**Background**

A rental firm hires out drilling rigs, conveyors and farm machines built on a common steel-tracked crawler undercarriage. It comes without deck, engine or controls. Hirers drive it hard, over stones, kerbs and mud, and often skip maintenance.

**Goals**

- Carry 8,000 kg while travelling, with the payload's centre up to 300 mm fore or aft of the middle of its mounting.
- Travel at no less than 1.8 km/h working and 3.5 km/h between jobs.
- Climb a 50 % slope fully loaded, turn on the spot on firm ground (friction 0.6), and pull equally hard in reverse.
- Stay parked on that slope when the oil supply stops.
- Press on the ground with no more than 80 kPa on average.
- Survive standing on two diagonally opposite corners, fully loaded.
- Let two fitters set the track tension and change worn running parts on site, without cutting or welding.

**Constraints**

- 200 units a year.
- At most 2,500 mm wide, 3,300 mm long and 2,300 kg.
- The host's frame is up to 1,300 mm wide and comes down between the tracks. Its seat may lie at most 400 mm above the ground, with at least 180 mm free beneath the middle of the chassis.
- The host supplies 60 to 82 L/min a side at 260 bar, 300 bar at most. Each side has two G1/2 working lines, a G1/4 drain and a G1/4 speed pilot. There is no electric supply.
- Shoes must interchange with the firm's stock: 135 mm chain pitch, M12 x 1.5 bolts on a trapezoid of 100, 74 and 44 mm. They must also accept road pads.
- The maker builds running gear for construction machines. It has machining, heat treatment, plate work, welding, painting and assembly, and regular suppliers of castings, forgings, plastics, rubber, springs, bearings and hydraulics.

## Design

**What the ground does to ten tonnes**

I count the chassis at 2 t, so 10 t or 98 kN stands on the tracks. On a 50 % slope the weight pulls back with 44 kN, and soft ground adds about 9 kN: 26 kN a track. A single wheel may have to carry one whole side over a kerb, 49 kN. Sideways I take 20 kN on any one wheel near the ground, a fifth of the weight.

The outer bottom rollers stand 1,725 mm apart. Counting only that length, two 400 mm shoes press with 98 / (2 x 1.725 x 0.4) = 71 kPa. Shoes of 350 mm would give 81 kPa and miss the limit. With the tracks 1,850 mm apart, the chassis is 2,250 mm wide and leaves 1,450 mm between the shoes for the host's frame.

**Crossing low between the tracks**

The upper run of shoes reaches 640 mm, so a deck over the tracks can't meet a 400 mm seat. The cross members must lie between 180 and 400 mm. One wide beam in the middle would fit, but a payload 300 mm off centre makes 23.5 kNm. Over a 220 mm base that is a couple of 107 kN in the host's clamps. Over two beams 1,310 mm apart it is 18 kN.

I choose two square S355 tubes, 150 x 8. Off centre, one carries 57 kN: 57 x 1.85 / 4 = 26.4 kNm, or about 137 MPa on 192 cm³. Doubled for bumps that is 275 MPa. A 120 x 8 tube would reach about 455 MPa. The tops lie at 360 mm and the undersides at 210.

**A side beam that straddles its rollers**

A closed box above the rollers would have only 175 mm of height between the roller flanges and the roof. That leaves 159 mm inside for a 160 mm recoil spring. So the beam is an inverted channel, 220 wide and 285 deep in 8 mm S355, with the rollers between its walls. With 49 kN on one side and only idler and sprocket on the ground, it bends with 14.5 kNm, about 48 MPa.

One U of this depth would strike the brake's ram, so each beam is two laser-cut angles welded along the roof. Twist is the harder case. Plates therefore stand inside behind the crossbeams' upright walls. The stiffener that bridges a roller and the two ring stiffeners are 20 mm thick.

**Pull, speed and holding**

A separate motor with an open chain drive would put another set of teeth in the mud. I buy a sealed hub drive with a two-speed 48 cm³ motor, 50:1 planetary gears and a spring-applied brake. At 260 bar and 85 % efficiency it gives 8,400 Nm; at 300 bar, 9,700 Nm. On the 458 mm pitch circle that is 36.7 and 42 kN a track against the 26 kN needed. At 260 bar a 32 cm³ motor would pull only 24.5 kN.

Turning on the spot needs 0.6 x 98 x 2.0 / (4 x 1.85) = 16 kN a track over 2 m of contact, plus about 5 for rolling, so it needs the slow range; the fast one has half the pull. At 60 L/min, less 6 % for leakage, the hub turns at 23.5 rpm, or 47 in the fast range: 2.0 and 4.0 km/h.

Twelve M14 screws on a 225 circle carry the torque into a 20 mm plate, 7.2 kN each, by friction. The chain's plane passes through the first of the hub's two 140 x 190 bearings. The supplier must confirm them for 42 kN of pull, and for 49 kN of weight with 20 kN sideways on a kerb.

The cast sprocket has 21 teeth and meshes at every second one, so each tooth works only every other turn. Hoses reach the four unions through the housing's open inner side.

**Letting the idler give way**

Neither a screw nor a grease cylinder yields when a stone goes round with the chain. I take the cylinder, which needs only a grease gun, in line with springs that give 40 mm. The idler has 70 mm more for wear, about 2 % of the chain's pitch.

Reversing is what sizes the springs: the idler takes twice the chain's pull, 73 kN rated and 85 kN peak. The 160 x 32 spring alone gives about 60 kN, so a 90 x 18 spring of opposite hand stands inside it. At 78.5 GPa, the handbook's shear modulus for hot-coiled bar, the two give 560 N/mm. With an outer spring 660 mm long when free, the preload would be only 73 kN, which leaves no margin. It is therefore 670 mm long: 73 + 10 x 0.43 = 77 kN fitted, and 99 kN at the stop.

The 63 mm plunger then holds 245 to 320 bar of grease. A spacer tube ends the recoil, and I size it for 200 kN. A tie rod keeps the springs compressed, so the cartridge can be handled safely.

**Wheels that live in mud**

Six bottom rollers a side carry 8 kN each on level ground. Rollers and idlers run in oil on flanged bronze bushes behind floating face seals. With 49 kN on one roller and 20 kN sideways, its 42CrMo4 shaft sees about 210 MPa at the 42 mm seat. The idler's shaft sees 240 MPa at peak pull and its bushes 24 MPa. In reverse the taut upper run bends about 6 degrees over the front top roller and loads it with roughly 5 kN, so top rollers get 40 mm journals.

The bottom rollers' shafts stand in slots that open downward. The arches of the slots carry the load, and one M16 bolt at each end only holds the shaft up.

**Making 200 a year**

That volume means 36,800 links and 18,400 shoes, which justifies forging dies. Roller halves are forged too, then welded at the waist. Sprockets and idlers are cast, with the seats machined. Shafts, pins, collars and covers are turned. Frame plates are laser cut, and crossbeams and lip bars are sawn.

**Building it and opening it again**

The beams are welded aside, joined by the crossbeams and painted. Then come the rollers, the drives, the spring cartridges through the nose, and the idlers. Each chain is wrapped round with its idler home and closed by a master link. Grease then tightens it.

On site, a slot in the outer wall reaches the grease valve. With the chassis jacked up and the chain opened, a bottom roller drops out after two bolts; a shoe comes off after four. Two drill-marked pins open the chain, and the idler then slides out forward. Only the track keeps it in, which is convenient but means the chain must never be opened on a slope. A bolted stop at each beam's nose must hold the idler until it is slung, clear of the 70 mm that it moves for wear.

**Check against the brief**

- Payload 8,000 kg, 300 mm off centre: crossbeams' static strength met, 275 MPa with doubled load against 355; fatigue at their welds to be worked out, and the complete frame to be tested.
- Speeds: met, 2.0 and 4.0 km/h against 1.8 and 3.5.
- 50 % slope: pull met, 36.7 kN a track against 26; the hub's bearings to be confirmed.
- Turn on the spot: pull met, 36.7 kN a track against 21, in the slow range only.
- Equal pull in reverse: to be tested, also at 300 bar, where the idler gives way by about 14 mm and the slackened chain mustn't jump the sprocket. At 260 bar the measured spring preload decides it.
- Parking on the slope: about 5 kNm a hub, or 100 Nm at the brake; to be tested.
- Ground pressure: met, 71 kPa of the 80 allowed.
- Diagonal corners: to be tested. I estimate about 310 MPa locally, against 345 to 355.
- Width 2,250 mm, length 2,960 and about 3,030 with a worn chain: met, under 2,500 and 3,300.
- Seat at 360 mm, 210 mm free beneath, 1,450 mm between shoes: met, with 400 at most, and 180 and 1,300 at least.
- Mass: about 2,000 kg, under 2,300; to be weighed.
- Oil supply and ports: pressure met, 300 bar; ports met, two G1/2 and two G1/4 a side. At 82 L/min the motor turns at about 3,200 rpm in the fast range, which its supplier must confirm.
- Shoes: pitch and bolts met, 135 mm and M12 x 1.5 on 100, 74 and 44 mm; four 13 mm holes, 304 x 44 mm apart, are meant for road pads, whose pattern I must still ask of the firm.
- Site service: to be tried by two fitters; missed for the idler's guide bars, which are welded in. They must be bolted to the walls instead; bolts, walls and the roof's lips have to be worked out for 49 kN upward on the idler and for 20 kN sideways, as the welds now stiffen the nose. Missed too for the fitters' safety, as nothing holds the idler once the chain is open: the stop's shape and bolts have to be worked out together with those bars, clear of the passing shoes.

Three weak spots remain. The outer spring sees about 765 MPa at its stop, and some 1,060 with the coil's curvature, so it is hot coiled, quenched, tempered and preset to its free length. The rear end of the roof's slot may yield locally under a side blow on the idler's foremost rim; it needs a doubling plate, to be worked out with the bolted guide bars. And a loaded machine at 4 km/h carries 6.2 kJ, while one recoil unit absorbs 3.5, so a full-speed hit on one track reaches the stop. Above about 107 kN the plate between cylinder and idler may then bend, and above 125 kN the grease seals pass their 400 bar. Before release the force at the stop has to be worked out, also for the 5.5 km/h that 82 L/min gives; that plate must then be thickened to suit, and the cylinder given a relief valve or stronger seals.

The model that follows doesn't yet have the idler's stop, the bolted guide bars, the doubling plate, the thicker plate behind the idler, or the relief valve or stronger seals. All hold up its release: the first protects your fitters, the second are needed to meet your brief, and the others are to keep hard blows from damaging nose and tensioner.

design.py (build123d, millimetres) builds the pieces and their assembly, and ends with product, the parts list, where each made piece names the folder of its shop programs. Its other words: bodies: what moves as one, the first standing still; joins: how the copies of a body hold; joints: a tree, each at 0 in the pose drawn; stops: copies that meet at the end of a range; loops: pins that close a linkage; couples: gears, screws, belts and cables; rolls: how it runs on the floor; springs: their two ends; order: each copy with the way it comes from, and how far; show: about six seconds of the product at work; carries: the load of its use; yearly: how many are made in a year; spec: the ratings, loads, sizes and flows of such a product; drives: what moves each axis; tools: tool points with their payload. Part 1 of 3:

FILE: design.py
"""Steel crawler undercarriage, 8 t class: two hydraulically driven track units on two crossbeams."""
import functools
import math
from typing import NamedTuple

from build123d import *


# X points to the idlers. Across a track unit, sizes run outward from the middle of its chain.
GAUGE = 1850
SIDES = {"right": -1, "left": 1}

# Chain: pitch 135, shoe bolts M12 x 1.5 on the 100 x 74 x 44 trapezoid
PITCH, LINKS, SAG = 135, 46, 10
RAIL, FOOT, EAR_R = 41, 34, 30  # from the pins' line to the rail, to the shoe, and round the eyes
LINK_Y, LINK_HALF, LINK_GAP = 40, 20, 1  # a link's parting plane, its thickness each side of it, and each eye's play
RAIL_OVER, RAMP_FROM, RAMP_TO = 8, 33, 58
LINK_DRAFT, LINK_EDGE, LINK_STOCK = 5, 2, 3
BOSS_D, BOSS_H = 44, 4
WINDOW_L, WINDOW_H, WINDOW_R = 67, 40, 6
PIN_D, PIN_L, BUSHING_D, BUSHING_BORE, BUSHING_L = 22, 130, 35, 22.5, 85  # a bushing's ends stand 1.5 in the next links' counterbores
MASTER_BUSHING_L = 81  # short enough to slide in between two links; spacers make up its length
PRESS, SEAT_PRESS = 0.09, 0.07  # interference in the chain and on the bushes, and on the shafts' seats
CHAIN_SEAL_D, CHAIN_SEAL_DEEP, CHAIN_SEAL_SQUEEZE, CHAIN_SEAL_GRIP = 36, 6, 0.9, 0.3
CHAIN_SEAL_LIP, CHAIN_SEAL_GROOVE = 1.2, 2  # the lip's land, and the depth of the groove behind it
CHAIN_SEAL_ROOM = LINK_Y + LINK_GAP + CHAIN_SEAL_DEEP - BUSHING_L / 2
THRUST_RING_D, CHAIN_FLOAT = 28, 0.2  # a steel ring inside each seal lets the joint shift only so far each way
SHOE_BOLTS = [(PITCH / 2 - 22, 37), (PITCH / 2 + 22, 50)]
SHOE_BOLT_D, SHOE_BOLT_L, SHOE_BOLT_HOLE, NUT_AF, NUT_H = 12, 39, 12.5, 19, 13
SHOE_W, SHOE_WEB, GROUSER_H, GROUSER_STEP, SHOE_DRAFT = 400, 7, 16, 49, 5
GROUSERS = [(-1, 10), (0, 8), (1, 10)]  # place and width of the tip
GROUSER_LEAN = 3
PAD_HOLE_Y, PAD_HOLE_D = 152, 13
MUD_SLOTS, MUD_SLOT_W = (34, 54), 20
NOTCH_X, NOTCH_Y0, NOTCH_Y1, NOTCH_R = 125, 16, 64, 6
PIN_Z = FOOT + SHOE_WEB + GROUSER_H

# Side beam and what is welded to it
BEAM_REAR, BEAM_NOSE, BEAM_W, BEAM_Z0, BEAM_Z1 = -975, 1275, 220, 120, 405
WALL, BEND_R = 8, 14
INSIDE = BEAM_W / 2 - WALL
NOSE_RUN, NOSE_RISE = 200, 50
SERVICE_X, SERVICE_L, SERVICE_H = 965, 235, 50
ROOF_SLOT_X, ROOF_SLOT_W = 930, 122
FLARE_W, FLARE_FROM, FLARE_TO = 150, 1175, 1205  # under the shoes the slot widens, so that the pins pass it when the idler recoils
CROSS_XS, CROSS, CROSS_WALL, CROSS_R, CROSS_Z = (-600, 710), 150, 8, 16, 285
CROSS_L = GAUGE - BEAM_W
VENT_D, VENT_Z = 10, 224
GUSSET, GUSSET_T, GUSSET_TOE, GUSSET_Z = 200, 10, 10, 295
EAR_BASE, EAR_TOP, EAR_H, EAR_T, EAR_IN = 145, 100, 125, 20, 80
DIVISION_T, DIVISION_OUT = 12, 118
HOUSING_R, HOUSING_IN, RIM_T = 150, -180, 10
PLATE_FACE, PLATE_T = -50, 20  # the drive's seat
SPIGOT_PLAY = 0.2  # the seat is bored before it is welded

# Inside a beam: a plate stands behind each upright wall of a crossbeam, and one between any two rollers
CROSS_WALL_XS = [x + way * (CROSS - CROSS_WALL) / 2 for x in CROSS_XS for way in (-1, 1)]
BULKHEAD_T, BULKHEAD_Z0, BULKHEAD_XS = 10, 130, (CROSS_WALL_XS[0], CROSS_XS[0] + CROSS / 2 + GUSSET)  # the second backs a gusset's toe
STIFFENER_X, STIFFENER_T, OVER_ROLLERS = CROSS_WALL_XS[1], 20, 240  # this one bridges a roller
ARCH_Z, ARCH_R = 260, 40  # its arch is well rounded, as the crossbeam's underside bears on a leg when the frame twists
RING_T, RING_Z0, RING_HOLE, RING_XS = 20, 190, 164, CROSS_WALL_XS[2:]  # the tensioner goes in through these two
FLOOR_Z = CROSS_Z - CROSS / 2  # a floor between them carries on the crossbeam's underside
CRADLE_X, CRADLE_Z1, CRADLE_R = 345, 260, 90  # passes under the springs
REACTION_T, REACTION_Z0 = 25, 160
BRACE_T, BRACE_FOOT, BRACE_KNEE, BRACE_RUN = 12, 28, 200, 70
SADDLE_W, SADDLE_T, SADDLE_Z0, SADDLE_Z1, SADDLE_LEAD = 100, 20, 128, 195, 4
GUIDE_X0, GUIDE_X1, GUIDE_W, GUIDE_H, GUIDE_PLAY = RING_XS[1] + RING_T / 2, 1260, 20, 50, 2
HOOK_H, KEEPER_W, WELD_BEVEL = 10, 6, 4  # the idler's blocks hook behind the bars' keepers, so that both walls share a side load
LIP_BAR_W, LIP_BAR_H, LIP_BAR_X1 = 25, 30, FLARE_FROM - 5  # boxes the roof's lip to the upper guide bar, against the idler's side load

# Rollers
ROLLER_XS = [345 * (k - 2.5) for k in range(6)]
ROLLER_D, ROLLER_FLANGE_D, ROLLER_WAIST_D = 120, 144, 88
ROLLER_Z = PIN_Z + RAIL + ROLLER_D / 2
TOP_XS, TOP_Z = (-403, 418), 495
TOP_D, TOP_FLANGE_D, TOP_WAIST_D = 92, 116, 72
TREAD_FROM, TREAD_TO, SHELL_HALF = 20, 62, 74


class Bearing(NamedTuple):
    """The diameters inside a wheel. Side load runs from the shell through a bush's flange onto the collar, and presses the bush into its seat."""
    journal: float
    seat: float  # of collar and cover on the shaft
    bush: float
    flange: float
    collar: float
    seal: float  # floating face seal, whose bore clears the collar by 1
    cover: float
    oil_room: float
    flats: float  # across the shaft's ends


HEAVY = Bearing(journal=50, seat=42, bush=58, flange=66, collar=62, seal=82, cover=94, oil_room=68, flats=34)  # bottom rollers and idlers
LIGHT = Bearing(journal=40, seat=32, bush=46, flange=52, collar=48, seal=66, cover=76, oil_room=54, flats=25)  # top rollers
JOURNAL_PLAY, END_FLOAT = 0.2, 0.5  # half of the play goes as the bush is pressed in
BUSH_END, BUSH_L, BUSH_FLANGE_T, OIL_GROOVE_R, OIL_GROOVE_DEEP = 45, 36, 4, 2.5, 1
SHOULDER, SHOULDER_R, COLLAR_LEAD = BUSH_END + END_FLOAT / 2, 1.2, 1.5
OIL_ROOM_HALF, OIL_HOLE_D, OIL_END, OIL_CROSS_D, OIL_FLAT, PLUG_D, PLUG_PITCH, PLUG_L = 9, 10.5, -4, 5, 1, 12, 1.5, 10
SEAL_H, SEAL_FACE = 10, 56
ROLLER_BOLT_D, ROLLER_BOLT_HOLE, ROLLER_THREAD = 16, 18, 30  # the hole is wide, so that the saddle bears and not the bolt
WASHER_BORE, WASHER_D, WASHER_T = 17, 30, 3
EAR_SLOT_DEEP, SLOT_PLAY, COVER_GAP = 6, 0.5, 0.5
SHAFT_GAP = 0.1  # at each end: walls and ears are welded on gauge shafts, and the bolts draw them up

# Idler and tensioner
IDLER_X, IDLER_Z, IDLER_D, IDLER_W = 1166, 280, 340, 2 * SEAL_FACE
IDLER_FLANGE_D, IDLER_FLANGE_W, IDLER_RIM_D, IDLER_WEB, IDLER_HUB_D = 370, 34, 300, 20, 110
IDLER_SHAFT_HALF, IDLER_OIL_ROOM = 99, 84  # holds 0.1 litre with the drilling and the seals' rooms
BLOCK_H, BLOCK_IN, BLOCK_OUT, BLOCK_FRONT, BLOCK_REAR = 70, 72, INSIDE - GUIDE_PLAY, 45, 191
TONGUE_IN = INSIDE - GUIDE_W + KEEPER_W + GUIDE_PLAY
SPRING_Z = 306  # the yoke is offset, so that the springs lie 10 clear of the rollers and of the roof
YOKE_T, YOKE_TOP, YOKE_MIDDLE, YOKE_WING = 25, 90, 50, 76
YOKE_BOLT_Y, YOKE_BOLT_Z, YOKE_BOLT_D, YOKE_THREAD = 85, 19, 12, 27
YOKE_BOLT_HOLE, YOKE_SINK_D, YOKE_SINK, YOKE_DRILL_D, YOKE_DRILL_DEEP, STUB_HOLE = 13.5, 20, 13, 10.2, 33, 25.5
DOWEL_D, DOWEL_L, DOWEL_IN, DOWEL_AT, DOWEL_HOLE = 8, 20, 12, -30, 9  # keeps the valve toward the service slot
STUB_D, STUB_L, CYLINDER_D, CYLINDER_L, PLUNGER_D, CYLINDER_DEEP = 25, 20, 95, 190, 63, 155
VALVE_AT, VALVE_DIP, VALVE_D, VALVE_SEAT, GREASE_ROOM_D = 15, 15, 16, 44, 20  # it dips so many degrees to the middle of the slot
VALVE_SEAL_D, VALVE_SEAL_WEB, VALVE_SEAL_BORE, VALVE_SEAL_T, VALVE_SEAL_LIP = 24, 19.3, 16.7, 1.5, 0.22  # bonded seal M16
ROD_SEAL_D, ROD_SEAL_H, ROD_SEAL_AT, LIP_SQUEEZE = 78, 10, 37, 0.9
WIPER_D, WIPER_H, WEAR_RING_D, WEAR_RING_H, LAND_D = 75, 7, 68, 15, 63.5
TENSION_OUT, RECOIL = 30, 40  # with a new chain; the plunger has 70 more for a worn one, and the idler clears the roof at home and recoiled
PLUNGER_L, TIE_D, TIE_L, TIE_IN = 265, 24, 670, 36
# In reverse the idler takes twice the chain's pull, 73 kN. The two springs give 560 N/mm: 77 kN of preload and 99 kN at the stop, at 765 MPa in the bar
SPRING_D, SPRING_WIRE, SPRING_COILS, SPRING_L, SPRING_FREE = 160, 32, 11.5, 530, 670
STEP_D, STEP_L = 95, 10  # centres the outer spring and seats the inner one
INNER_D, INNER_WIRE, INNER_COILS, INNER_L, INNER_FREE = 90, 18, 21, SPRING_L - 2 * STEP_L, 642
SEAT_T, SPIGOT_D, SPIGOT_L, SOCKET_DEEP = 20, 53, 25, 10
PILOT_D, PILOT_HOLE, PILOT_LEAD = 72, 73, 8  # of the seat in the reaction plate
SPACER_D, SPACER_WALL = 48.3, 10
SPRING_FRONT = IDLER_X - BLOCK_REAR - YOKE_T - (CYLINDER_L - CYLINDER_DEEP) - TENSION_OUT - PLUNGER_L - (SEAT_T - SOCKET_DEEP)
REACTION_X = SPRING_FRONT - SPRING_L - SEAT_T

# Sprocket and travel drive
DRIVE_X, DRIVE_Z, TEETH = -1238, 295, 21
SPROCKET_R = PITCH / 2 / math.sin(2 * math.pi / TEETH)  # a bushing lies in every second gap
TIP_R, GAP_R, FLANK, TOOTH_W, SPROCKET_RIM_D, SPROCKET_WEB, SPROCKET_DRAFT = 239, 18, 30, 32, 370, 16, 1.5
DRIVE_BOLTS, DRIVE_BOLT_D, DRIVE_BOLT_HOLE, DRIVE_FLANGE_T = 12, 14, 15.5, 20
BODY_SPIGOT_D, BODY_CIRCLE, BODY_FLANGE_D = 190, 225, 256
HUB_D, HUB_CIRCLE, HUB_FLANGE_D, HUB_END, LID_T = 250, 282, 310, 125, 14
MOTOR_D, MOTOR_END, VALVE_BLOCK_END, PORT_X, PORT_AT = 170, -115, -182, 70, -141
MODULE, RING, SUNS = 2.25, 90, (12, 18)
RATIO = (1 + RING / SUNS[0]) * (1 + RING / SUNS[1]) - 1
STAGES = ((101, 121), (54, 86))  # where each planetary set lies along the axis
SPINDLE_D, BEARING_D, BEARING_W, BEARING_ATS, SPINDLE_END, MOTOR_SHAFT_D = 140, 190, 24, (-17, 17), 52, 22
DRIVE_SEAL_D, DRIVE_SEAL_BORE, DRIVE_SEAL_FACE = 196, 172, -29
SEATED = 261  # the angle at which a chain's first bushing lies in its sprocket

# A motor's ports, G1/2 and G1/4: thread, pitch, and the union's stud, spanner size and bore
LARGE_PORT, SMALL_PORT = (20.96, 1.814, 14, 27, 12), (13.16, 1.337, 12, 19, 6)
PORTS = [(LARGE_PORT, 18), (LARGE_PORT, -18), (SMALL_PORT, 50), (SMALL_PORT, -50)]  # A, B, case drain and speed pilot, with their heights

LOW = (Align.CENTER, Align.CENTER, Align.MIN)
HIGH = (Align.CENTER, Align.CENTER, Align.MAX)


def outline(points, plane=Plane.XY):
    """A sketch through corners (x, y); a third number rounds that corner."""
    with BuildSketch(plane) as sketch:
        with BuildLine():
            Polyline(*[p[:2] for p in points], close=True)
        make_face()
        for x, y, r in (p for p in points if len(p) == 3):
            fillet(sketch.vertices().sort_by_distance((x, y, 0))[0], r)
    return sketch.sketch


def half_section(points):
    """A sketch of (radius, height) corners, to be revolved about Z."""
    return outline(points, Plane.XZ)


def both_ends(points):
    """A half section from the middle outward, with its mirror image."""
    return points + [(p[0], -p[1], *p[2:]) for p in points[::-1]]


def polar(r, angle, centre=(0, 0)):
    return centre[0] + r * math.cos(angle), centre[1] + r * math.sin(angle)


def wrapped(circles):
    """The sketch that a taut band encloses round circles (x, y, r), taken anticlockwise."""
    pairs = list(zip(circles, circles[1:] + circles[:1]))
    normals = [math.atan2(b[1] - a[1], b[0] - a[0]) - math.acos((a[2] - b[2]) / math.dist(a[:2], b[:2])) for a, b in pairs]
    with BuildSketch() as sketch:
        with BuildLine():
            for (a, b), n, after in zip(pairs, normals, normals[1:] + normals[:1]):
                Line(polar(a[2], n, a), polar(b[2], n, b))
                ThreePointArc(polar(b[2], n, b), polar(b[2], n + (after - n) % math.tau / 2, b), polar(b[2], after, b))
        make_face()
    return sketch.sketch


# ---------------------------------------------------------------- frame

def roof_slot():
    """Lets the idler through; Y runs from the beam's middle."""
    with BuildSketch() as slot:
        with Locations((BEAM_NOSE, 0)):
            SlotOverall(2 * (BEAM_NOSE - ROOF_SLOT_X), ROOF_SLOT_W)
        add(outline(both_ends([(FLARE_FROM, ROOF_SLOT_W / 2), (FLARE_TO, FLARE_W / 2, 40), (BEAM_NOSE + WALL, FLARE_W / 2)])))
    return slot.sketch


def wall_openings(outer):
    with BuildSketch() as openings:
        with Locations([(x, ROLLER_Z) for x in ROLLER_XS]):
            Circle(ROLLER_BOLT_HOLE / 2)
        if outer:
            with Locations((SERVICE_X, IDLER_Z)):
                SlotOverall(SERVICE_L, SERVICE_H)
        else:
            with Locations([(x, VENT_Z) for x in CROSS_XS]):  # vents and drains the crossbeams
                Circle(VENT_D / 2)
    return openings.sketch


def make_wall(side, outer):
    """Half of a side beam. The beam is two angles welded along the roof, as one U would strike the brake's ram"""
    way = side if outer else -side
    half = BEAM_W / 2
    with BuildPart() as wall:
        corners = [(0, BEAM_Z1), (half, BEAM_Z1, BEND_R + WALL), (half, BEAM_Z0), (INSIDE, BEAM_Z0), (INSIDE, BEAM_Z1 - WALL, BEND_R), (0, BEAM_Z1 - WALL)]
        extrude(outline([(way * p[0], *p[1:]) for p in corners], Plane.YZ.offset(BEAM_REAR)), BEAM_NOSE - BEAM_REAR, dir=(1, 0, 0))
        with BuildSketch(Plane.XZ):
            Polygon((BEAM_NOSE - NOSE_RUN, BEAM_Z0), (BEAM_NOSE, BEAM_Z0), (BEAM_NOSE, BEAM_Z0 + NOSE_RISE), align=None)
            add(wall_openings(outer))
        extrude(amount=BEAM_W, both=True, mode=Mode.SUBTRACT)
        with BuildSketch(Plane.XY.offset(BEAM_Z1)):
            add(roof_slot())
        extrude(amount=-WALL, mode=Mode.SUBTRACT)
    return wall.part


def make_right_outer_wall():
    return make_wall(-1, True)


def make_right_inner_wall():
    return make_wall(-1, False)


def make_left_outer_wall():
    return make_wall(1, True)


def make_left_inner_wall():
    return make_wall(1, False)


def make_crossbeam():
    with BuildPart() as beam:
        with BuildSketch(Plane.XZ):
            RectangleRounded(CROSS, CROSS, CROSS_R)
            RectangleRounded(CROSS - 2 * CROSS_WALL, CROSS - 2 * CROSS_WALL, CROSS_R - CROSS_WALL, mode=Mode.SUBTRACT)
        extrude(amount=CROSS_L / 2, both=True)
    return beam.part


def make_gusset():
    with BuildPart() as gusset:
        extrude(outline([(0, GUSSET_TOE), (GUSSET_TOE, 0), (GUSSET, 0), (GUSSET, GUSSET_TOE), (GUSSET_TOE, GUSSET), (0, GUSSET)]), GUSSET_T, dir=(0, 0, 1))
    return gusset.part


def shaft_slot(bearing, length):
    """Takes the flats of a shaft's end at the origin, whose crown bears on the slot's arch; it opens toward -Y."""
    half, arch = (bearing.flats + SLOT_PLAY) / 2, bearing.seat / 2
    with BuildSketch() as slot:
        with Locations((0, shaft_end_d(bearing) / 2 - arch)):
            Circle(arch)
        Rectangle(2 * arch, length + arch, align=(Align.CENTER, Align.MAX))
        Rectangle(2 * half, 4 * (length + arch), mode=Mode.INTERSECT)
        fillet(slot.vertices().filter_by(lambda v: v.Y > 1), 3.5)
    return slot.sketch


def make_saddle():
    """Carries the end of a bottom roller's shaft, and spreads its side load into the wall."""
    half, mouth, foot, top = SADDLE_W / 2, (HEAVY.flats + SLOT_PLAY) / 2 + SADDLE_LEAD, SADDLE_Z0 - ROLLER_Z, SADDLE_Z1 - ROLLER_Z
    with BuildPart() as saddle:
        with BuildSketch():
            add(outline([(-half, foot, 4), (half, foot, 4), (half, top, 4), (-half, top, 4)]))
            add(shaft_slot(HEAVY, -foot), mode=Mode.SUBTRACT)
            Polygon((-mouth, foot), (mouth, foot), (0, foot + 2 * mouth), align=None, mode=Mode.SUBTRACT)
        extrude(amount=SADDLE_T)
    return saddle.part


EAR_SLOT = Pos(0, TOP_Z - BEAM_Z1) * Rot(0, 0, 180)


def make_ear():
    """Z runs toward the roller."""
    with BuildPart() as ear:
        extrude(outline([(-EAR_BASE / 2, 0), (EAR_BASE / 2, 0), (EAR_TOP / 2, EAR_H, 4), (-EAR_TOP / 2, EAR_H, 4)]), EAR_T, dir=(0, 0, 1))
        with Locations((0, TOP_Z - BEAM_Z1)):
            Hole(ROLLER_BOLT_HOLE / 2)
        with BuildSketch(Plane.XY.offset(EAR_T)):  # the shaft's seat
            add(EAR_SLOT * shaft_slot(LIGHT, BEAM_Z1 + EAR_H - TOP_Z))
        extrude(amount=-EAR_SLOT_DEEP, mode=Mode.SUBTRACT)
    return ear.part


def make_division_plate():
    """Closes the beam's rear end; X runs outward, Y up."""
    top = DRIVE_Z + HOUSING_R
    with BuildPart() as plate:
        extrude(outline([(HOUSING_IN, BEAM_Z0, 4), (DIVISION_OUT, BEAM_Z0, 4), (DIVISION_OUT, top, 4), (HOUSING_IN, top, 4)]), DIVISION_T, dir=(0, 0, 1))
    return plate.part


def make_brace():
    """Carries the drive plate on inside the beam, over the last roller to the first bulkhead; X runs forward, Y up."""
    length, foot, roof = BULKHEAD_XS[0] - BULKHEAD_T / 2 - BEAM_REAR, DRIVE_Z - HOUSING_R, BEAM_Z1 - WALL
    with BuildPart() as brace:
        extrude(outline([(0, foot), (BRACE_FOOT, foot), (BRACE_FOOT, BRACE_KNEE, 40), (BRACE_RUN, OVER_ROLLERS, 40), (length, OVER_ROLLERS), (length, roof), (0, roof)]), BRACE_T, dir=(0, 0, 1))
    return brace.part


HOUSING_L, DRIVE_SEAT_D = BEAM_REAR - DIVISION_T - DRIVE_X, BODY_SPIGOT_D + SPIGOT_PLAY


def housing_outline(r):
    with BuildSketch() as sketch:
        Circle(r)
        Rectangle(HOUSING_L, 2 * r, align=(Align.MIN, Align.CENTER))
    return sketch.sketch


def make_drive_plate():
    with BuildPart() as plate:
        extrude(housing_outline(HOUSING_R), PLATE_T)
        Hole(DRIVE_SEAT_D / 2)  # seat of the travel drive: spigot 190, 12 x M14 on 225
        with PolarLocations(BODY_CIRCLE / 2, DRIVE_BOLTS, 15):
            Hole(DRIVE_BOLT_HOLE / 2)
        chamfer(plate.edges().filter_by(GeomType.CIRCLE).filter_by(lambda e: abs(e.radius - DRIVE_SEAT_D / 2) < 0.01).sort_by(Axis.Z)[-1], 1)
    return plate.part


RIM_W = PLATE_FACE - PLATE_T - HOUSING_IN


def make_housing_rim():
    with BuildPart() as rim:
        extrude(housing_outline(HOUSING_R), RIM_W)
        extrude(housing_outline(HOUSING_R - RIM_T), RIM_W, mode=Mode.SUBTRACT)
    return rim.part


def bulkhead_outline(z0):
    """What fits across the inside of a beam, from z0 to the roof; the corners clear the bends."""
    roof = BEAM_Z1 - WALL
    return outline([(-INSIDE, z0), (INSIDE, z0), (INSIDE, roof - BEND_R), (INSIDE - BEND_R, roof), (BEND_R - INSIDE, roof), (-INSIDE, roof - BEND_R)])


def make_bulkhead():
    with BuildPart() as plate:
        extrude(bulkhead_outline(BULKHEAD_Z0), BULKHEAD_T, dir=(0, 0, 1))
    return plate.part


def make_stiffener():
    """Its legs stand on the roller's saddles."""
    leg = INSIDE - SADDLE_T
    with BuildPart() as plate:
        extrude(bulkhead_outline(SADDLE_Z1), STIFFENER_T, dir=(0, 0, 1))
        extrude(outline([(-leg, 0), (leg, 0), (leg, ARCH_Z, ARCH_R), (-leg, ARCH_Z, ARCH_R)]), STIFFENER_T, dir=(0, 0, 1), mode=Mode.SUBTRACT)
    return plate.part


def make_ring_stiffener():
    with BuildPart() as plate:
        extrude(bulkhead_outline(RING_Z0), RING_T, dir=(0, 0, 1))
        with Locations((0, SPRING_Z)):
            Hole(RING_HOLE / 2)
    return plate.part


def make_floor():
    with BuildPart() as plate:
        Box(RING_XS[1] - RING_XS[0] - RING_T, 2 * INSIDE, BULKHEAD_T, align=LOW)
    return plate.part


def make_cradle():
    with BuildPart() as plate:
        extrude(outline([(-INSIDE, BULKHEAD_Z0), (INSIDE, BULKHEAD_Z0), (INSIDE, CRADLE_Z1), (-INSIDE, CRADLE_Z1)]), BULKHEAD_T, dir=(0, 0, 1))
        with Locations((0, SPRING_Z)):
            Hole(CRADLE_R)
    return plate.part


def make_reaction_plate():
    with BuildPart() as plate:
        extrude(bulkhead_outline(REACTION_Z0), REACTION_T, dir=(0, 0, 1))
        with Locations((0, SPRING_Z)):
            Hole(PILOT_HOLE / 2)
    return plate.part


def make_guide_bar():
    """Y runs from the wall, Z toward the block; the weld lies in the bevel, under the running face."""
    step = GUIDE_W - KEEPER_W
    section = [(0, -GUIDE_H), (GUIDE_W, -GUIDE_H), (GUIDE_W, 0), (step, 0), (step, -HOOK_H), (WELD_BEVEL, -HOOK_H), (0, -HOOK_H - WELD_BEVEL)]
    with BuildPart() as bar:
        extrude(outline(section, Plane.YZ), (GUIDE_X1 - GUIDE_X0) / 2, both=True)
    return bar.part


def make_lip_bar():
    with BuildPart() as bar:
        Box(LIP_BAR_X1 - GUIDE_X0, LIP_BAR_W, LIP_BAR_H)
    return bar.part


# ---------------------------------------------------------------- track

def link_outline():
    """A link's outline at the parting, with stock on rail and foot."""
    rail, foot = RAIL + LINK_STOCK - 7, 8 - FOOT - LINK_STOCK
    return wrapped([(0, 0, EAR_R), (30, foot, 8), (PITCH - 30, foot, 8), (PITCH, 0, EAR_R), (PITCH + RAIL_OVER - 7, rail, 7), (7 - RAIL_OVER, rail, 7)])


@functools.cache
def link_body():
    """The offset body of a right link: X from bushing to pin, Y to the rail, Z outward."""
    top, far = LINK_HALF + BOSS_H, EAR_R + 10
    with BuildPart() as body:
        extrude(link_outline(), LINK_HALF, taper=LINK_DRAFT, both=True)
        fillet(body.edges().group_by(Axis.Z)[0] + body.edges().group_by(Axis.Z)[-1], LINK_EDGE)
        lean = (RAMP_TO - RAMP_FROM) / LINK_HALF
        step = [(-far, -LINK_GAP), (RAMP_FROM, -LINK_GAP, 6), (RAMP_FROM + lean * (top + LINK_GAP), top), (-far, top)]
        extrude(outline(step, Plane.XZ), 2 * RAIL, both=True, mode=Mode.SUBTRACT)
        extrude(outline([(PITCH - p[0], -p[1], *p[2:]) for p in step], Plane.XZ), 2 * RAIL, both=True, mode=Mode.SUBTRACT)
        with Locations((PITCH, 0, LINK_HALF)):
            Cone(BOSS_D / 2, BOSS_D / 2 - BOSS_H, BOSS_H, align=LOW)
    return body.part


@functools.cache
def make_right_link():
    with BuildPart() as link:
        add(link_body())
        with Locations((PITCH / 2, RAIL + 5), (PITCH / 2, -FOOT - 5)):  # rail and foot are milled
            Box(2 * PITCH, 10, 4 * LINK_HALF, mode=Mode.SUBTRACT)
        with BuildSketch():
            Circle(BUSHING_D / 2)
            with Locations((PITCH / 2, 0)):
                RectangleRounded(WINDOW_L, WINDOW_H, WINDOW_R)
            with Locations((PITCH, 0)):
                Circle(PIN_D / 2)
        extrude(amount=2 * LINK_HALF, both=True, mode=Mode.SUBTRACT)
        recess = [(0, 0), (CHAIN_SEAL_D / 2, 0), (CHAIN_SEAL_D / 2, CHAIN_SEAL_DEEP, 0.5), (0, CHAIN_SEAL_DEEP)]
        revolve(Pos(PITCH, 0, LINK_GAP) * half_section(recess), Axis((PITCH, 0, 0), (0, 0, 1)), mode=Mode.SUBTRACT)
        with Locations((0, 0, -LINK_HALF)):  # lead-ins for bushing and pin
            Cone(BUSHING_D / 2 + 1, BUSHING_D / 2, 1, align=LOW, mode=Mode.SUBTRACT)
        with Locations((PITCH, 0, LINK_GAP + CHAIN_SEAL_DEEP)):
            Cone(PIN_D / 2 + 0.5, PIN_D / 2, 0.5, align=LOW, mode=Mode.SUBTRACT)
        with BuildSketch(Plane.XZ):
            with Locations([(x, y - LINK_Y) for x, y in SHOE_BOLTS]):
                Circle(SHOE_BOLT_HOLE / 2)
        extrude(amount=FOOT, mode=Mode.SUBTRACT)
    return link.part


def make_left_link():
    with BuildPart() as link:
        add(make_right_link())
        mirror(about=Plane.XY, mode=Mode.REPLACE)
    return link.part


def make_track_pin():
    r = (PIN_D + PRESS) / 2
    with BuildPart() as pin:
        revolve(half_section([(0, PIN_L / 2), (r - 1, PIN_L / 2), (r, PIN_L / 2 - 2), (r, 2 - PIN_L / 2), (r - 1, -PIN_L / 2), (0, -PIN_L / 2)]), Axis.Z)
    return pin.part


MARK_D = 10


def make_master_pin():
    with BuildPart() as pin:
        add(make_track_pin())
        with Locations((0, 0, PIN_L / 2), Location((0, 0, -PIN_L / 2), (180, 0, 0))):  # the drill marks by which it is found
            Cone(0, MARK_D / 2, MARK_D / 2, align=HIGH, mode=Mode.SUBTRACT)
    return pin.part


def make_track_bushing(length=BUSHING_L):
    r, bore, end = (BUSHING_D + PRESS) / 2, BUSHING_BORE / 2, length / 2
    with BuildPart() as bushing:
        revolve(half_section(both_ends([(r, end - 2), (r - 1, end), (bore + 0.5, end), (bore, end - 0.5)])), Axis.Z)
    return bushing.part


def make_master_bushing():
    return make_track_bushing(MASTER_BUSHING_L)


def make_chain_seal():
    """At its free sizes; z = 0 lies on the bushing's end, which folds the lip into the groove behind it."""
    r, bore, h = (CHAIN_SEAL_D + CHAIN_SEAL_GRIP) / 2, THRUST_RING_D / 2 + 0.5, CHAIN_SEAL_ROOM + CHAIN_SEAL_SQUEEZE
    with BuildPart() as seal:
        revolve(half_section([(bore, 0), (bore + CHAIN_SEAL_LIP, 0), (r, 0.4 * h), (r, h - 0.5), (r - 0.5, h), (bore, h), (bore, 0.7 * h), (bore + CHAIN_SEAL_GROOVE, 0.5 * h), (bore, 0.15 * h)]), Axis.Z)
    return seal.part


LIP_IN = [(PITCH - 12, -FOOT, 25), (PITCH + 12, -22)]  # the lip that curls under the next shoe
LIP_OUT = [(PITCH + 15, -26.5, 1.5), (PITCH - 6, -FOOT - SHOE_WEB + 1)]
HEEL = [(4, -FOOT - SHOE_WEB - 0.5, 1.5), (3, -FOOT - 2.5, 1.5), (11, -FOOT)]


@functools.cache
def shoe_blank():
    """Triple-grouser section: X along the chain, Z toward the links. The shop rolls no such bar, so it is forged with drafted ends"""
    back, tip = -FOOT - SHOE_WEB, -PIN_Z
    section = HEEL + LIP_IN + LIP_OUT
    for place, width in GROUSERS[::-1]:
        x, half = PITCH / 2 + place * GROUSER_STEP, width / 2
        section += [(x + half + GROUSER_LEAN, back, 3), (x + half, tip, 1.5), (x - half, tip, 1.5), (x - half - GROUSER_LEAN, back, 3)]
    mid, end, lean = back + SHOE_WEB / 2, SHOE_W / 2, PIN_Z * math.tan(math.radians(SHOE_DRAFT))
    with BuildPart() as blank:
        extrude(outline(section, Plane.XZ), end, both=True)
        ends = [(end, mid), (end - lean, mid + PIN_Z), (lean - end, mid + PIN_Z), (-end, mid), (lean - end, mid - PIN_Z), (end - lean, mid - PIN_Z)]
        extrude(outline(ends, Plane.YZ), 2 * PITCH, both=True, mode=Mode.INTERSECT)
    return blank.part


def make_shoe():
    with BuildPart() as shoe:
        add(shoe_blank())
        with BuildSketch():
            for (x, y), slot in zip(SHOE_BOLTS, MUD_SLOTS):
                with Locations((x, y), (x, -y)):
                    Circle(SHOE_BOLT_HOLE / 2)
                with Locations((x, PAD_HOLE_Y), (x, -PAD_HOLE_Y)):
                    Circle(PAD_HOLE_D / 2)
                with Locations((x, 0)):
                    SlotOverall(slot, MUD_SLOT_W, rotation=90)
            with Locations([(NOTCH_X + 20, way * (NOTCH_Y0 + NOTCH_Y1) / 2) for way in (-1, 1)]):  # room for the links' eyes
                RectangleRounded(40, NOTCH_Y1 - NOTCH_Y0, NOTCH_R)
        extrude(amount=-PIN_Z, mode=Mode.SUBTRACT)
    return shoe.part


def make_hex_bolt(d, length, across, head):
    with BuildPart() as bolt:
        with BuildSketch():
            RegularPolygon(across / 2, 6, major_radius=False)
        extrude(amount=head)
        revolve(half_section([(0, 0), (across, 0), (across, head - across * 0.3), (across * 0.48, head), (0, head)]), Axis.Z, mode=Mode.INTERSECT)
        Cylinder(d / 2, length, align=HIGH)
    return bolt.part


def make_track_bolt():
    return make_hex_bolt(SHOE_BOLT_D, SHOE_BOLT_L, NUT_AF, 10)


def make_track_nut():
    half = NUT_AF / 2
    with BuildPart() as nut:
        extrude(outline([(-half, 0, 4), (half, 0, 4), (half, NUT_H), (-half, NUT_H)], Plane.XZ), half, both=True)
        Hole(SHOE_BOLT_D / 2)
    return nut.part


def sprocket_outline():
    step, flank = math.tau / TEETH, math.radians(FLANK)
    foot = (SPROCKET_R - GAP_R * math.sin(flank), GAP_R * math.cos(flank))  # where a gap's seat runs into its flank
    along = foot[0] * math.cos(flank) + foot[1] * math.sin(flank)
    tip = polar(math.sqrt(along ** 2 + TIP_R ** 2 - math.hypot(*foot) ** 2) - along, flank, foot)

    def at(k, point, way=1):
        return polar(math.hypot(*point), k * step + way * math.atan2(point[1], point[0]))

    with BuildSketch() as sketch:
        with BuildLine():
            for k in range(TEETH):
                ThreePointArc(at(k, foot, -1), at(k, (SPROCKET_R - GAP_R, 0)), at(k, foot))
                Line(at(k, foot), at(k, tip))
                ThreePointArc(at(k, tip), at(k + 0.5, (TIP_R, 0)), at(k + 1, tip, -1))
                Line(at(k + 1, tip, -1), at(k + 1, foot, -1))
        make_face()
        fillet(sketch.vertices().filter_by(lambda v: math.hypot(v.X, v.Y) > TIP_R - 0.1), 4)
    return sketch.sketch


@functools.cache
def sprocket_ring():
    """The toothed ring and its web, as cast."""
    rim, web, face = SPROCKET_RIM_D / 2, SPROCKET_WEB / 2 + 2, TOOTH_W / 2
    with BuildPart() as ring:
        extrude(sprocket_outline(), face, taper=SPROCKET_DRAFT, both=True)
        for way in (1, -1):
            revolve(half_section([(0, way * web), (rim - 4, way * web, 4), (rim, way * face), (0, way * face)]), Axis.Z, mode=Mode.SUBTRACT)
    return ring.part


SEAT_FACE_D = HUB_FLANGE_D + 4
HOLDING_D = 6.6  # sprocket and idler are too large for the lathe, and are screwed to the mill's table through their webs
SPROCKET_HOLDING, IDLER_HOLDING = ([polar(r, math.tau * (k + 0.5) / 6) for k in range(6)] for r in (170, 125))


def make_sprocket():
    with BuildPart() as sprocket:
        add(sprocket_ring())
        for way in (1, -1):
            revolve(half_section([(0, way * SPROCKET_WEB / 2), (SEAT_FACE_D / 2, way * SPROCKET_WEB / 2, 0.5), (SEAT_FACE_D / 2, way * TOOTH_W), (0, way * TOOTH_W)]), Axis.Z, mode=Mode.SUBTRACT)
        Hole(HUB_D / 2)  # seat on the travel drive: spigot 250, 12 x M14 on 282
        with Locations((0, 0, -SPROCKET_WEB / 2)):
            Cone(HUB_D / 2 + 1, HUB_D / 2, 1, align=LOW, mode=Mode.SUBTRACT)
        with PolarLocations(HUB_CIRCLE / 2, DRIVE_BOLTS):
            Hole(DRIVE_BOLT_HOLE / 2)
        with Locations(SPROCKET_HOLDING):
            Hole(HOLDING_D / 2)
    return sprocket.part


# ---------------------------------------------------------------- rollers

def shell_outside(tread_d, flange_d, waist_d):
    """From the weld's bevel at the waist to the flange's end face."""
    tread, flange, waist = tread_d / 2, flange_d / 2, waist_d / 2
    return [(waist - 4, 0), (waist, 4), (waist, TREAD_FROM - 8, 3), (tread, TREAD_FROM - 2, 2), (tread, TREAD_TO, 2), (flange, TREAD_TO + 3, 2), (flange, SHELL_HALF - 1), (flange - 1, SHELL_HALF)]


SEAL_FLOOR, COVER_FLOOR, BUSH_STOP = SEAL_FACE - SEAL_H, SEAL_FACE + SEAL_H, BUSH_END - BUSH_FLANGE_T


def cover_room(bearing):
    return [(bearing.cover / 2 + 1, SHELL_HALF), (bearing.cover / 2 + 1, SEAL_FACE, 0.5)]


def seats_inside(bearing):
    """The seats of seal and bush in a roller or idler, from the end inward"""
    seal, room, bush = bearing.seal / 2, bearing.flange / 2 + 1, bearing.bush / 2
    return [(seal + 0.5, SEAL_FACE), (seal, SEAL_FACE - 0.5), (seal, SEAL_FLOOR, 0.5), (room, SEAL_FLOOR), (room, BUSH_STOP, 0.5), (bush + 0.5, BUSH_STOP), (bush, BUSH_STOP - 0.5)]


def oil_room(bearing):
    return [(bearing.bush / 2, OIL_ROOM_HALF), (bearing.oil_room / 2, OIL_ROOM_HALF, 0.5), (bearing.oil_room / 2, 0)]


BOTTOM_SHELL, TOP_SHELL = (HEAVY, ROLLER_D, ROLLER_FLANGE_D, ROLLER_WAIST_D), (LIGHT, TOP_D, TOP_FLANGE_D, TOP_WAIST_D)


def make_shell_half(bearing, *sizes):
    with BuildPart() as half:
        revolve(half_section(shell_outside(*sizes) + cover_room(bearing) + seats_inside(bearing) + oil_room(bearing)), Axis.Z)
    return half.part


def make_bottom_roller_half():
    return make_shell_half(*BOTTOM_SHELL)


def make_top_roller_half():
    return make_shell_half(*TOP_SHELL)


def shaft_end_d(bearing):
    """Beyond the seat a roller's shaft is slimmer, so that collar and cover slip over it."""
    return bearing.seat - 1


def shaft_outside(bearing, half, flats_from):
    """From the journal to one end: the shoulder, the seat that is pressed in, and a lead."""
    journal, seat, end = (bearing.journal - JOURNAL_PLAY) / 2, (bearing.seat + SEAT_PRESS) / 2, shaft_end_d(bearing) / 2
    lead = [(seat, flats_from - 3), (end, flats_from - 1), (end, half - 1), (end - 1, half)] if flats_from else [(seat, half - 2), (seat - 1, half)]
    return [(journal, SHOULDER - 1), (journal - 0.3, SHOULDER), (seat, SHOULDER, SHOULDER_R), *lead]


def drill_point(d):
    return d / 2 / math.tan(math.radians(70))


BOLT_DRILL_D, BOLT_DRILL_DEEP = 14, ROLLER_THREAD + 6


def plug_mouth(half, flats_from):
    """In a roller the oil plug lies behind the bolt."""
    return half - BOLT_DRILL_DEEP if flats_from else half


def make_shaft(bearing, half, flats_from):
    """The plugged drilling fills the oil room; two flats along the journal, square to the load, lead the oil to the seals and the air back."""
    plug_at, over = plug_mouth(half, flats_from), bearing.journal
    with BuildPart() as shaft:
        revolve(half_section(both_ends([(0, half)] + shaft_outside(bearing, half, flats_from)[::-1])), Axis.Z)
        with PolarLocations((bearing.journal - JOURNAL_PLAY) / 2 - OIL_FLAT, 2):
            Box(over, over, 2 * half, align=(Align.MIN, Align.CENTER, Align.CENTER), mode=Mode.SUBTRACT)
        for way in (1, -1) if flats_from else ():
            hole = [(0, 0), (ROLLER_BOLT_D / 2, 0), (ROLLER_BOLT_D / 2, ROLLER_THREAD), (BOLT_DRILL_D / 2, ROLLER_THREAD), (BOLT_DRILL_D / 2, BOLT_DRILL_DEEP), (0, BOLT_DRILL_DEEP + drill_point(BOLT_DRILL_D))]
            revolve(half_section([(r, way * (half - deep)) for r, deep in hole]), Axis.Z, mode=Mode.SUBTRACT)
            flat = [(bearing.flats / 2, flats_from - COVER_GAP, 0.5), (over, flats_from - COVER_GAP), (over, half + 1), (bearing.flats / 2, half + 1)]
            for hand in (1, -1):
                extrude(outline([(hand * p[0], way * p[1], *p[2:]) for p in flat], Plane.XZ), over, both=True, mode=Mode.SUBTRACT)
        revolve(half_section([(0, plug_at), (PLUG_D / 2, plug_at), (PLUG_D / 2, plug_at - 2 * PLUG_L), (OIL_HOLE_D / 2, plug_at - 2 * PLUG_L), (OIL_HOLE_D / 2, OIL_END), (0, OIL_END - drill_point(OIL_HOLE_D))]), Axis.Z, mode=Mode.SUBTRACT)
        Cylinder(OIL_CROSS_D / 2, over, rotation=(0, 90, 0), mode=Mode.SUBTRACT)
    return shaft.part


BOTTOM_SHAFT, TOP_SHAFT, IDLER_SHAFT = (HEAVY, INSIDE - SHAFT_GAP, INSIDE - SADDLE_T), (LIGHT, EAR_IN + EAR_SLOT_DEEP - SHAFT_GAP, EAR_IN), (HEAVY, IDLER_SHAFT_HALF, None)


def make_bottom_roller_shaft():
    return make_shaft(*BOTTOM_SHAFT)


def make_top_roller_shaft():
    return make_shaft(*TOP_SHAFT)


def make_idler_shaft():
    return make_shaft(*IDLER_SHAFT)


def make_bush(bearing=HEAVY):
    """Z runs from the thrust face, across which a groove lets the oil through to the seal."""
    r, bore, flange = (bearing.bush + PRESS) / 2, bearing.journal / 2, bearing.flange / 2
    with BuildPart() as bush:
        revolve(half_section([(bore + 0.5, 0), (flange, 0), (flange, BUSH_FLANGE_T), (r, BUSH_FLANGE_T), (r, BUSH_L - 1), (r - 0.5, BUSH_L), (bore + 0.5, BUSH_L), (bore, BUSH_L - 0.5), (bore, 0.5)]), Axis.Z)
        with Locations((0, 0, OIL_GROOVE_DEEP - OIL_GROOVE_R)):
            Cylinder(OIL_GROOVE_R, 2 * bearing.flange, rotation=(0, 90, 0), mode=Mode.SUBTRACT)
    return bush.part


def make_top_bush():
    return make_bush(LIGHT)


def make_thrust_collar(bearing=HEAVY):
    """Pressed against the shaft's shoulder; it stands inside the seal, and the bush's flange runs on it."""
    r, bore = bearing.collar / 2, bearing.seat / 2
    with BuildPart() as collar:
        revolve(half_section([(bore + COLLAR_LEAD, SHOULDER), (r, SHOULDER), (r, COVER_FLOOR - 1), (r - 1, COVER_FLOOR), (bore, COVER_FLOOR), (bore, SHOULDER + COLLAR_LEAD)]), Axis.Z)
    return collar.part


def make_top_thrust_collar():
    return make_thrust_collar(LIGHT)


BOTTOM_COVER, TOP_COVER, IDLER_COVER = (HEAVY, INSIDE - SADDLE_T - COVER_GAP), (LIGHT, EAR_IN - COVER_GAP), (HEAVY, BLOCK_IN)


def make_cover(bearing, end):
    """Pressed against the collar; the saddle, ear or block behind it keeps both on the shaft."""
    r, seal, bore = bearing.cover / 2, bearing.seal / 2, bearing.seat / 2
    with BuildPart() as cover:
        revolve(half_section([(seal + 0.5, SEAL_FACE + 1), (r - 0.5, SEAL_FACE + 1), (r, SEAL_FACE + 1.5), (r, end - 1), (r - 1, end), (bore, end),
                              (bore, COVER_FLOOR + 0.5), (bore + 0.5, COVER_FLOOR), (seal, COVER_FLOOR), (seal, SEAL_FACE + 1.5)]), Axis.Z)
    return cover.part


def make_seal_cover():
    return make_cover(*BOTTOM_COVER)


def make_top_seal_cover():
    return make_cover(*TOP_COVER)


def make_idler_seal_cover():
    return make_cover(*IDLER_COVER)


def make_seal_half(outside, bore):
    """Half of a floating face seal, its lapped face at z = 0."""
    r = outside / 2
    with BuildPart() as seal:
        revolve(half_section([(r - 4, 0), (r - 1, 0), (r - 1, 2), (r - 3, 2.5), (r, 3.5, 1.5), (r, SEAL_H, 1.5), (bore / 2, SEAL_H), (bore / 2, 1)]), Axis.Z)
    return seal.part


def make_oil_plug():
    with BuildPart() as plug:
        Cylinder(PLUG_D / 2, PLUG_L, align=HIGH)
        with BuildSketch():
            RegularPolygon(3, 6, major_radius=False)
        extrude(amount=-5, mode=Mode.SUBTRACT)
    return plug.part


# ---------------------------------------------------------------- idler and tensioner

def idler_section(stock=0):
    """From the hub's face out to the flange, for one side; stock lies on the faces that are machined."""
    hub, rim, tread, flange = IDLER_HUB_D / 2, IDLER_RIM_D / 2, IDLER_D / 2, IDLER_FLANGE_D / 2
    web, side, rib = IDLER_WEB / 2, IDLER_W / 2, IDLER_FLANGE_W / 2
    lean = stock / (side - web)  # the draft runs on through the stock
    return [(hub - 3 - 3 * lean, side + stock), (hub, web, 10), (rim, web, 10), (rim + 4 + 4 * lean, side + stock), (tread + stock, side + stock), (tread + stock * 1.5, rib + stock, stock + 0.5), (flange - 0.5, rib + stock), (flange, 0)]


def make_idler():
    side = [(IDLER_OIL_ROOM / 2, OIL_ROOM_HALF), (HEAVY.bush / 2, OIL_ROOM_HALF)] + seats_inside(HEAVY)[::-1] + idler_section()
    with BuildPart() as idler:
        revolve(half_section(side + [(p[0], -p[1], *p[2:]) for p in side[-2::-1]]), Axis.Z)
        with Locations(IDLER_HOLDING):
            Hole(HOLDING_D / 2)
    return idler.part


def make_idler_block():
    """Z runs outward along the idler's shaft; a tongue above and one below run behind the guide bars' keepers."""
    length, from_rear = BLOCK_REAR + BLOCK_FRONT, (Align.MIN, Align.CENTER, Align.MIN)
    with BuildPart() as block:
        with Locations((-BLOCK_REAR, 0, TONGUE_IN)):
            Box(length, BLOCK_H + 2 * HOOK_H, BLOCK_OUT - TONGUE_IN, align=from_rear)
        chamfer(block.edges().filter_by(Axis.Z), 8)
        with Locations((-BLOCK_REAR, 0, BLOCK_IN)):
            Box(length, BLOCK_H, TONGUE_IN - BLOCK_IN, align=from_rear)
        bore = HEAVY.seat / 2
        revolve(half_section([(0, BLOCK_IN), (bore + 0.5, BLOCK_IN), (bore, BLOCK_IN + 0.5), (bore, BLOCK_OUT), (0, BLOCK_OUT)]), Axis.Z, mode=Mode.SUBTRACT)
        with Locations([Location((-BLOCK_REAR, way * YOKE_BOLT_Z, YOKE_BOLT_Y), (0, 90, 0)) for way in (-1, 1)]):
            Cylinder(YOKE_BOLT_D / 2, YOKE_THREAD, align=LOW, mode=Mode.SUBTRACT)
            Cylinder(YOKE_DRILL_D / 2, YOKE_DRILL_DEEP, align=LOW, mode=Mode.SUBTRACT)
    return block.part


YOKE_BOLT_PLACES = [(a * YOKE_BOLT_Y, b * YOKE_BOLT_Z) for a in (-1, 1) for b in (-1, 1)]
STUB_PLACE = (0, SPRING_Z - IDLER_Z)
DOWEL_PLACES = [polar(-DOWEL_AT, math.radians(angle), STUB_PLACE) for angle in (VALVE_DIP, 180 - VALVE_DIP)]  # one for each side of the chassis


def make_yoke():
    """Deep in the middle, where the cylinder bends it; its wings run between the guide bars. Y is up from the idler's axis, Z rearward."""
    wing = BLOCK_H / 2 - 1
    half = [(BLOCK_OUT - 1, -wing, 4), (BLOCK_OUT - 1, wing, 4), (YOKE_WING, wing, 4), (YOKE_MIDDLE, YOKE_TOP, 4)]
    with BuildPart() as yoke:
        extrude(outline(half + [(-x, y, r) for x, y, r in half[::-1]]), YOKE_T, dir=(0, 0, 1))
        with Locations(STUB_PLACE):
            Hole(STUB_HOLE / 2)
        with Locations(DOWEL_PLACES):
            Hole(DOWEL_HOLE / 2)
        with Locations((0, 0, YOKE_T)), Locations(YOKE_BOLT_PLACES):  # the heads are sunk, out of the way of a socket on the grease valve
            CounterBoreHole(YOKE_BOLT_HOLE / 2, YOKE_SINK_D / 2, YOKE_SINK)
    return yoke.part


VALVE_THREAD, VALVE_DRILL_D, VALVE_SPOT_D, GREASE_ROOM_AT, BORE_PLAY = 20, 14.5, 26, 10, 0.1
VALVE_STUD, VALVE_HEX, NIPPLE_L, DOWEL_DEEP = 18, 39, 13, DOWEL_IN + 3
VALVE_L, WIPER_AT, WEAR_RING_AT, GROOVE_AT = VALVE_HEX + NIPPLE_L, CYLINDER_L - WIPER_H, CYLINDER_L - WIPER_H - WEAR_RING_H, CYLINDER_L - ROD_SEAL_AT
# From the mouth inward: the seats of wiper and wear ring, and the land that backs the rod seal
MOUTH = [(WIPER_D / 2 + 0.5, CYLINDER_L), (WIPER_D / 2, CYLINDER_L - 1), (WIPER_D / 2, WIPER_AT), (WEAR_RING_D / 2 + 0.5, WIPER_AT), (WEAR_RING_D / 2, WIPER_AT - 1), (WEAR_RING_D / 2, WEAR_RING_AT), (LAND_D / 2, WEAR_RING_AT)]

def make_grease_cylinder():
    """Z runs from the face that bears on the yoke toward the mouth."""
    r, bore, stub, floor, heel = CYLINDER_D / 2, PLUNGER_D / 2, STUB_D / 2, CYLINDER_L - CYLINDER_DEEP, GROOVE_AT + ROD_SEAL_H + 1
    with BuildPart() as cylinder:
        revolve(half_section([(0, -STUB_L), (stub - 1, -STUB_L), (stub, 1 - STUB_L), (stub, 0), (r - 1, 0), (r, 1), (r, CYLINDER_L - 1), (r - 1, CYLINDER_L), *MOUTH,
                              (LAND_D / 2, heel), (ROD_SEAL_D / 2, heel), (ROD_SEAL_D / 2, GROOVE_AT), (bore, GROOVE_AT), (bore, floor),
                              (GREASE_ROOM_D / 2, floor), (GREASE_ROOM_D / 2, GREASE_ROOM_AT), (0, GREASE_ROOM_AT - drill_point(GREASE_ROOM_D))]), Axis.Z)
        with Locations(Location((VALVE_SEAT, 0, VALVE_AT), (0, 90, 0))):  # port of the grease valve, M16 x 1.5
            Cylinder(VALVE_SPOT_D / 2, r, align=LOW, mode=Mode.SUBTRACT)
            Cylinder(VALVE_D / 2, VALVE_THREAD, align=HIGH, mode=Mode.SUBTRACT)
            Cylinder(VALVE_DRILL_D / 2, VALVE_SEAT, align=HIGH, mode=Mode.SUBTRACT)
        with Locations((DOWEL_AT, 0, 0)):
            Cylinder(DOWEL_D / 2, DOWEL_DEEP, align=LOW, mode=Mode.SUBTRACT)
    return cylinder.part


TIE_THREAD, TIE_DRILL_D, TIE_DRILL_DEEP = TIE_IN + 4, 21, TIE_IN + 12


def make_plunger():
    """Z runs from the tip to the end that bears on the spring flange."""
    r = (PLUNGER_D - BORE_PLAY) / 2
    with BuildPart() as plunger:
        revolve(half_section([(0, 0), (r - 2, 0), (r, 6), (r, PLUNGER_L - 1), (r - 1, PLUNGER_L), (TIE_D / 2, PLUNGER_L), (TIE_D / 2, PLUNGER_L - TIE_THREAD), (TIE_DRILL_D / 2, PLUNGER_L - TIE_THREAD),
                              (TIE_DRILL_D / 2, PLUNGER_L - TIE_DRILL_DEEP), (0, PLUNGER_L - TIE_DRILL_DEEP - drill_point(TIE_DRILL_D))]), Axis.Z)
    return plunger.part


# The two ends of the spring's room; Z runs into the spring from the face that it bears on
FLANGE_HOLE_D, SEAT_HOLE_D, SEAT_SOCKET_D = 25, 24.5, SPACER_D + 0.5
SPRING_STEP = [(STEP_D / 2 - 2, STEP_L), (STEP_D / 2, STEP_L - 2), (STEP_D / 2, 0), (SPRING_D / 2 - 1, 0), (SPRING_D / 2, -1)]
SPRING_SPIGOT = [(SPIGOT_D / 2 - 2, SPIGOT_L), (SPIGOT_D / 2, SPIGOT_L - 2), (SPIGOT_D / 2, STEP_L)]
SPRING_RIM = [(SPRING_D / 2, 3 - SEAT_T), (SPRING_D / 2 - 3, -SEAT_T)]
PLUNGER_SOCKET = [(PLUNGER_D / 2 + 1, -SEAT_T), (PLUNGER_D / 2, 1 - SEAT_T), (PLUNGER_D / 2, SOCKET_DEEP - SEAT_T), (FLANGE_HOLE_D / 2, SOCKET_DEEP - SEAT_T)]
SPACER_SOCKET = [(SEAT_HOLE_D / 2, STEP_L - SOCKET_DEEP), (SEAT_SOCKET_D / 2, STEP_L - SOCKET_DEEP), (SEAT_SOCKET_D / 2, STEP_L - 3), (SEAT_SOCKET_D / 2 + 3, STEP_L)]  # the weld lies in the bevel
SEAT_REAR = -SEAT_T - REACTION_T
PILOT = [(PILOT_D / 2, -SEAT_T), (PILOT_D / 2, SEAT_REAR + PILOT_LEAD), (PILOT_D / 2 - PILOT_LEAD, SEAT_REAR)]


def make_spring_flange():
    with BuildPart() as flange:
        revolve(half_section([(FLANGE_HOLE_D / 2, SPIGOT_L)] + SPRING_SPIGOT + SPRING_STEP + SPRING_RIM + PLUNGER_SOCKET), Axis.Z)
    return flange.part


def make_spring_seat():
    """The pilot stands in the reaction plate, where the track's tension keeps it; the spacer is welded into the front."""
    with BuildPart() as seat:
        revolve(half_section(SPACER_SOCKET + SPRING_STEP + SPRING_RIM + PILOT + [(SEAT_HOLE_D / 2, SEAT_REAR)]), Axis.Z)
    return seat.part


SPACER_L = SPRING_L - RECOIL - SPIGOT_L - STEP_L + SOCKET_DEEP


def make_spacer():
    """Ends the recoil, and guides the inner spring."""
    with BuildPart() as spacer:
        Cylinder(SPACER_D / 2, SPACER_L, align=LOW)
        Hole(SPACER_D / 2 - SPACER_WALL)
    return spacer.part


def make_spring(outside, wire, length):
    with BuildPart() as spring:
        Cylinder(outside / 2, length, align=LOW)
        Hole(outside / 2 - wire)
    return spring.part


def make_recoil_spring():
    return make_spring(SPRING_D, SPRING_WIRE, SPRING_L)


def make_inner_spring():
    """Wound the other way, so that the two can't interlock."""
    return make_spring(INNER_D, INNER_WIRE, INNER_L)


def make_tie_rod():
    with BuildPart() as rod:
        Cylinder(TIE_D / 2, TIE_L, align=HIGH)
    return rod.part


def make_rod_seal():
    r, w, h = PLUNGER_D / 2, (ROD_SEAL_D - PLUNGER_D) / 2, ROD_SEAL_H
    with BuildPart() as seal:
        revolve(half_section([(r + 0.3, 0), (r + w - 0.3, 0), (r + w + LIP_SQUEEZE, 0.8 * h), (r + w - 0.6, h), (r + 0.7 * w, h), (r + w / 2, 0.55 * h), (r + 0.3 * w, h), (r + 0.6, h), (r - LIP_SQUEEZE, 0.8 * h)]), Axis.Z)
    return seal.part


def make_wiper():
    """At its free sizes; z = 0 lies on its seat, and the lip stands out of the mouth."""
    r, case, h = PLUNGER_D / 2, (WIPER_D + PRESS) / 2, WIPER_H
    with BuildPart() as wiper:
        revolve(half_section([(r + 1, 0), (case - 0.5, 0), (case, 0.5), (case, h), (r + 3, h), (r + 0.8, h + 3), (r - 0.5, h + 3), (r + 1, h - 2)]), Axis.Z)
    return wiper.part


def make_grease_valve():
    with BuildPart() as valve:
        with BuildSketch():
            RegularPolygon(9.5, 6, major_radius=False)
        extrude(amount=VALVE_HEX)
        Cylinder(VALVE_SEAL_D / 2 + 0.5, 4, align=LOW)
        Cylinder(VALVE_D / 2, VALVE_STUD, align=HIGH)
        revolve(half_section([(r, VALVE_HEX + z) for r, z in ((0, 0), (5, 0), (5, 4), (2.4, 6), (2.4, 8), (3.25, 10), (2.2, NIPPLE_L), (0, NIPPLE_L))]), Axis.Z)  # cone nipple, DIN 71412
        Hole(1)
    return valve.part


def make_valve_seal_lip():
    r, web, t, lip = VALVE_SEAL_BORE / 2, VALVE_SEAL_WEB / 2, VALVE_SEAL_T, VALVE_SEAL_LIP
    with BuildPart() as seal:
        revolve(half_section([(r, 0.3 * t), (r + 0.3, -lip), (r + 0.7, -lip), (web, 0), (web, t), (r + 0.7, t + lip), (r + 0.3, t + lip), (r, 0.7 * t)]), Axis.Z)
    return seal.part


# ---------------------------------------------------------------- travel drive, a bought unit: Z runs outward

FLANGE_END, RING_R, MESH = PLATE_FACE + DRIVE_FLANGE_T, RING * MODULE / 2, 0.1
BARREL_R, BARREL_FROM, BARREL_TO, PISTON_R, PISTON_CIRCLE, SWASH = 46, MOTOR_END + 4, -45, 9, 32, 18
POST_R, BRAKE_R, MOTOR_ROOM_R = 15, 66, 52
BLOCK_SCREW_PLACES = [polar(77, math.radians(way * angle)) for angle in (68, 112, 160) for way in (1, -1)]
LID_SCREW_PLACES = [polar(113, math.tau * k / 12) for k in range(12)]


def planet_circle(stage):
    return (RING + SUNS[stage]) * MODULE / 4


def planet_r(stage):
    return (RING - SUNS[stage]) * MODULE / 4
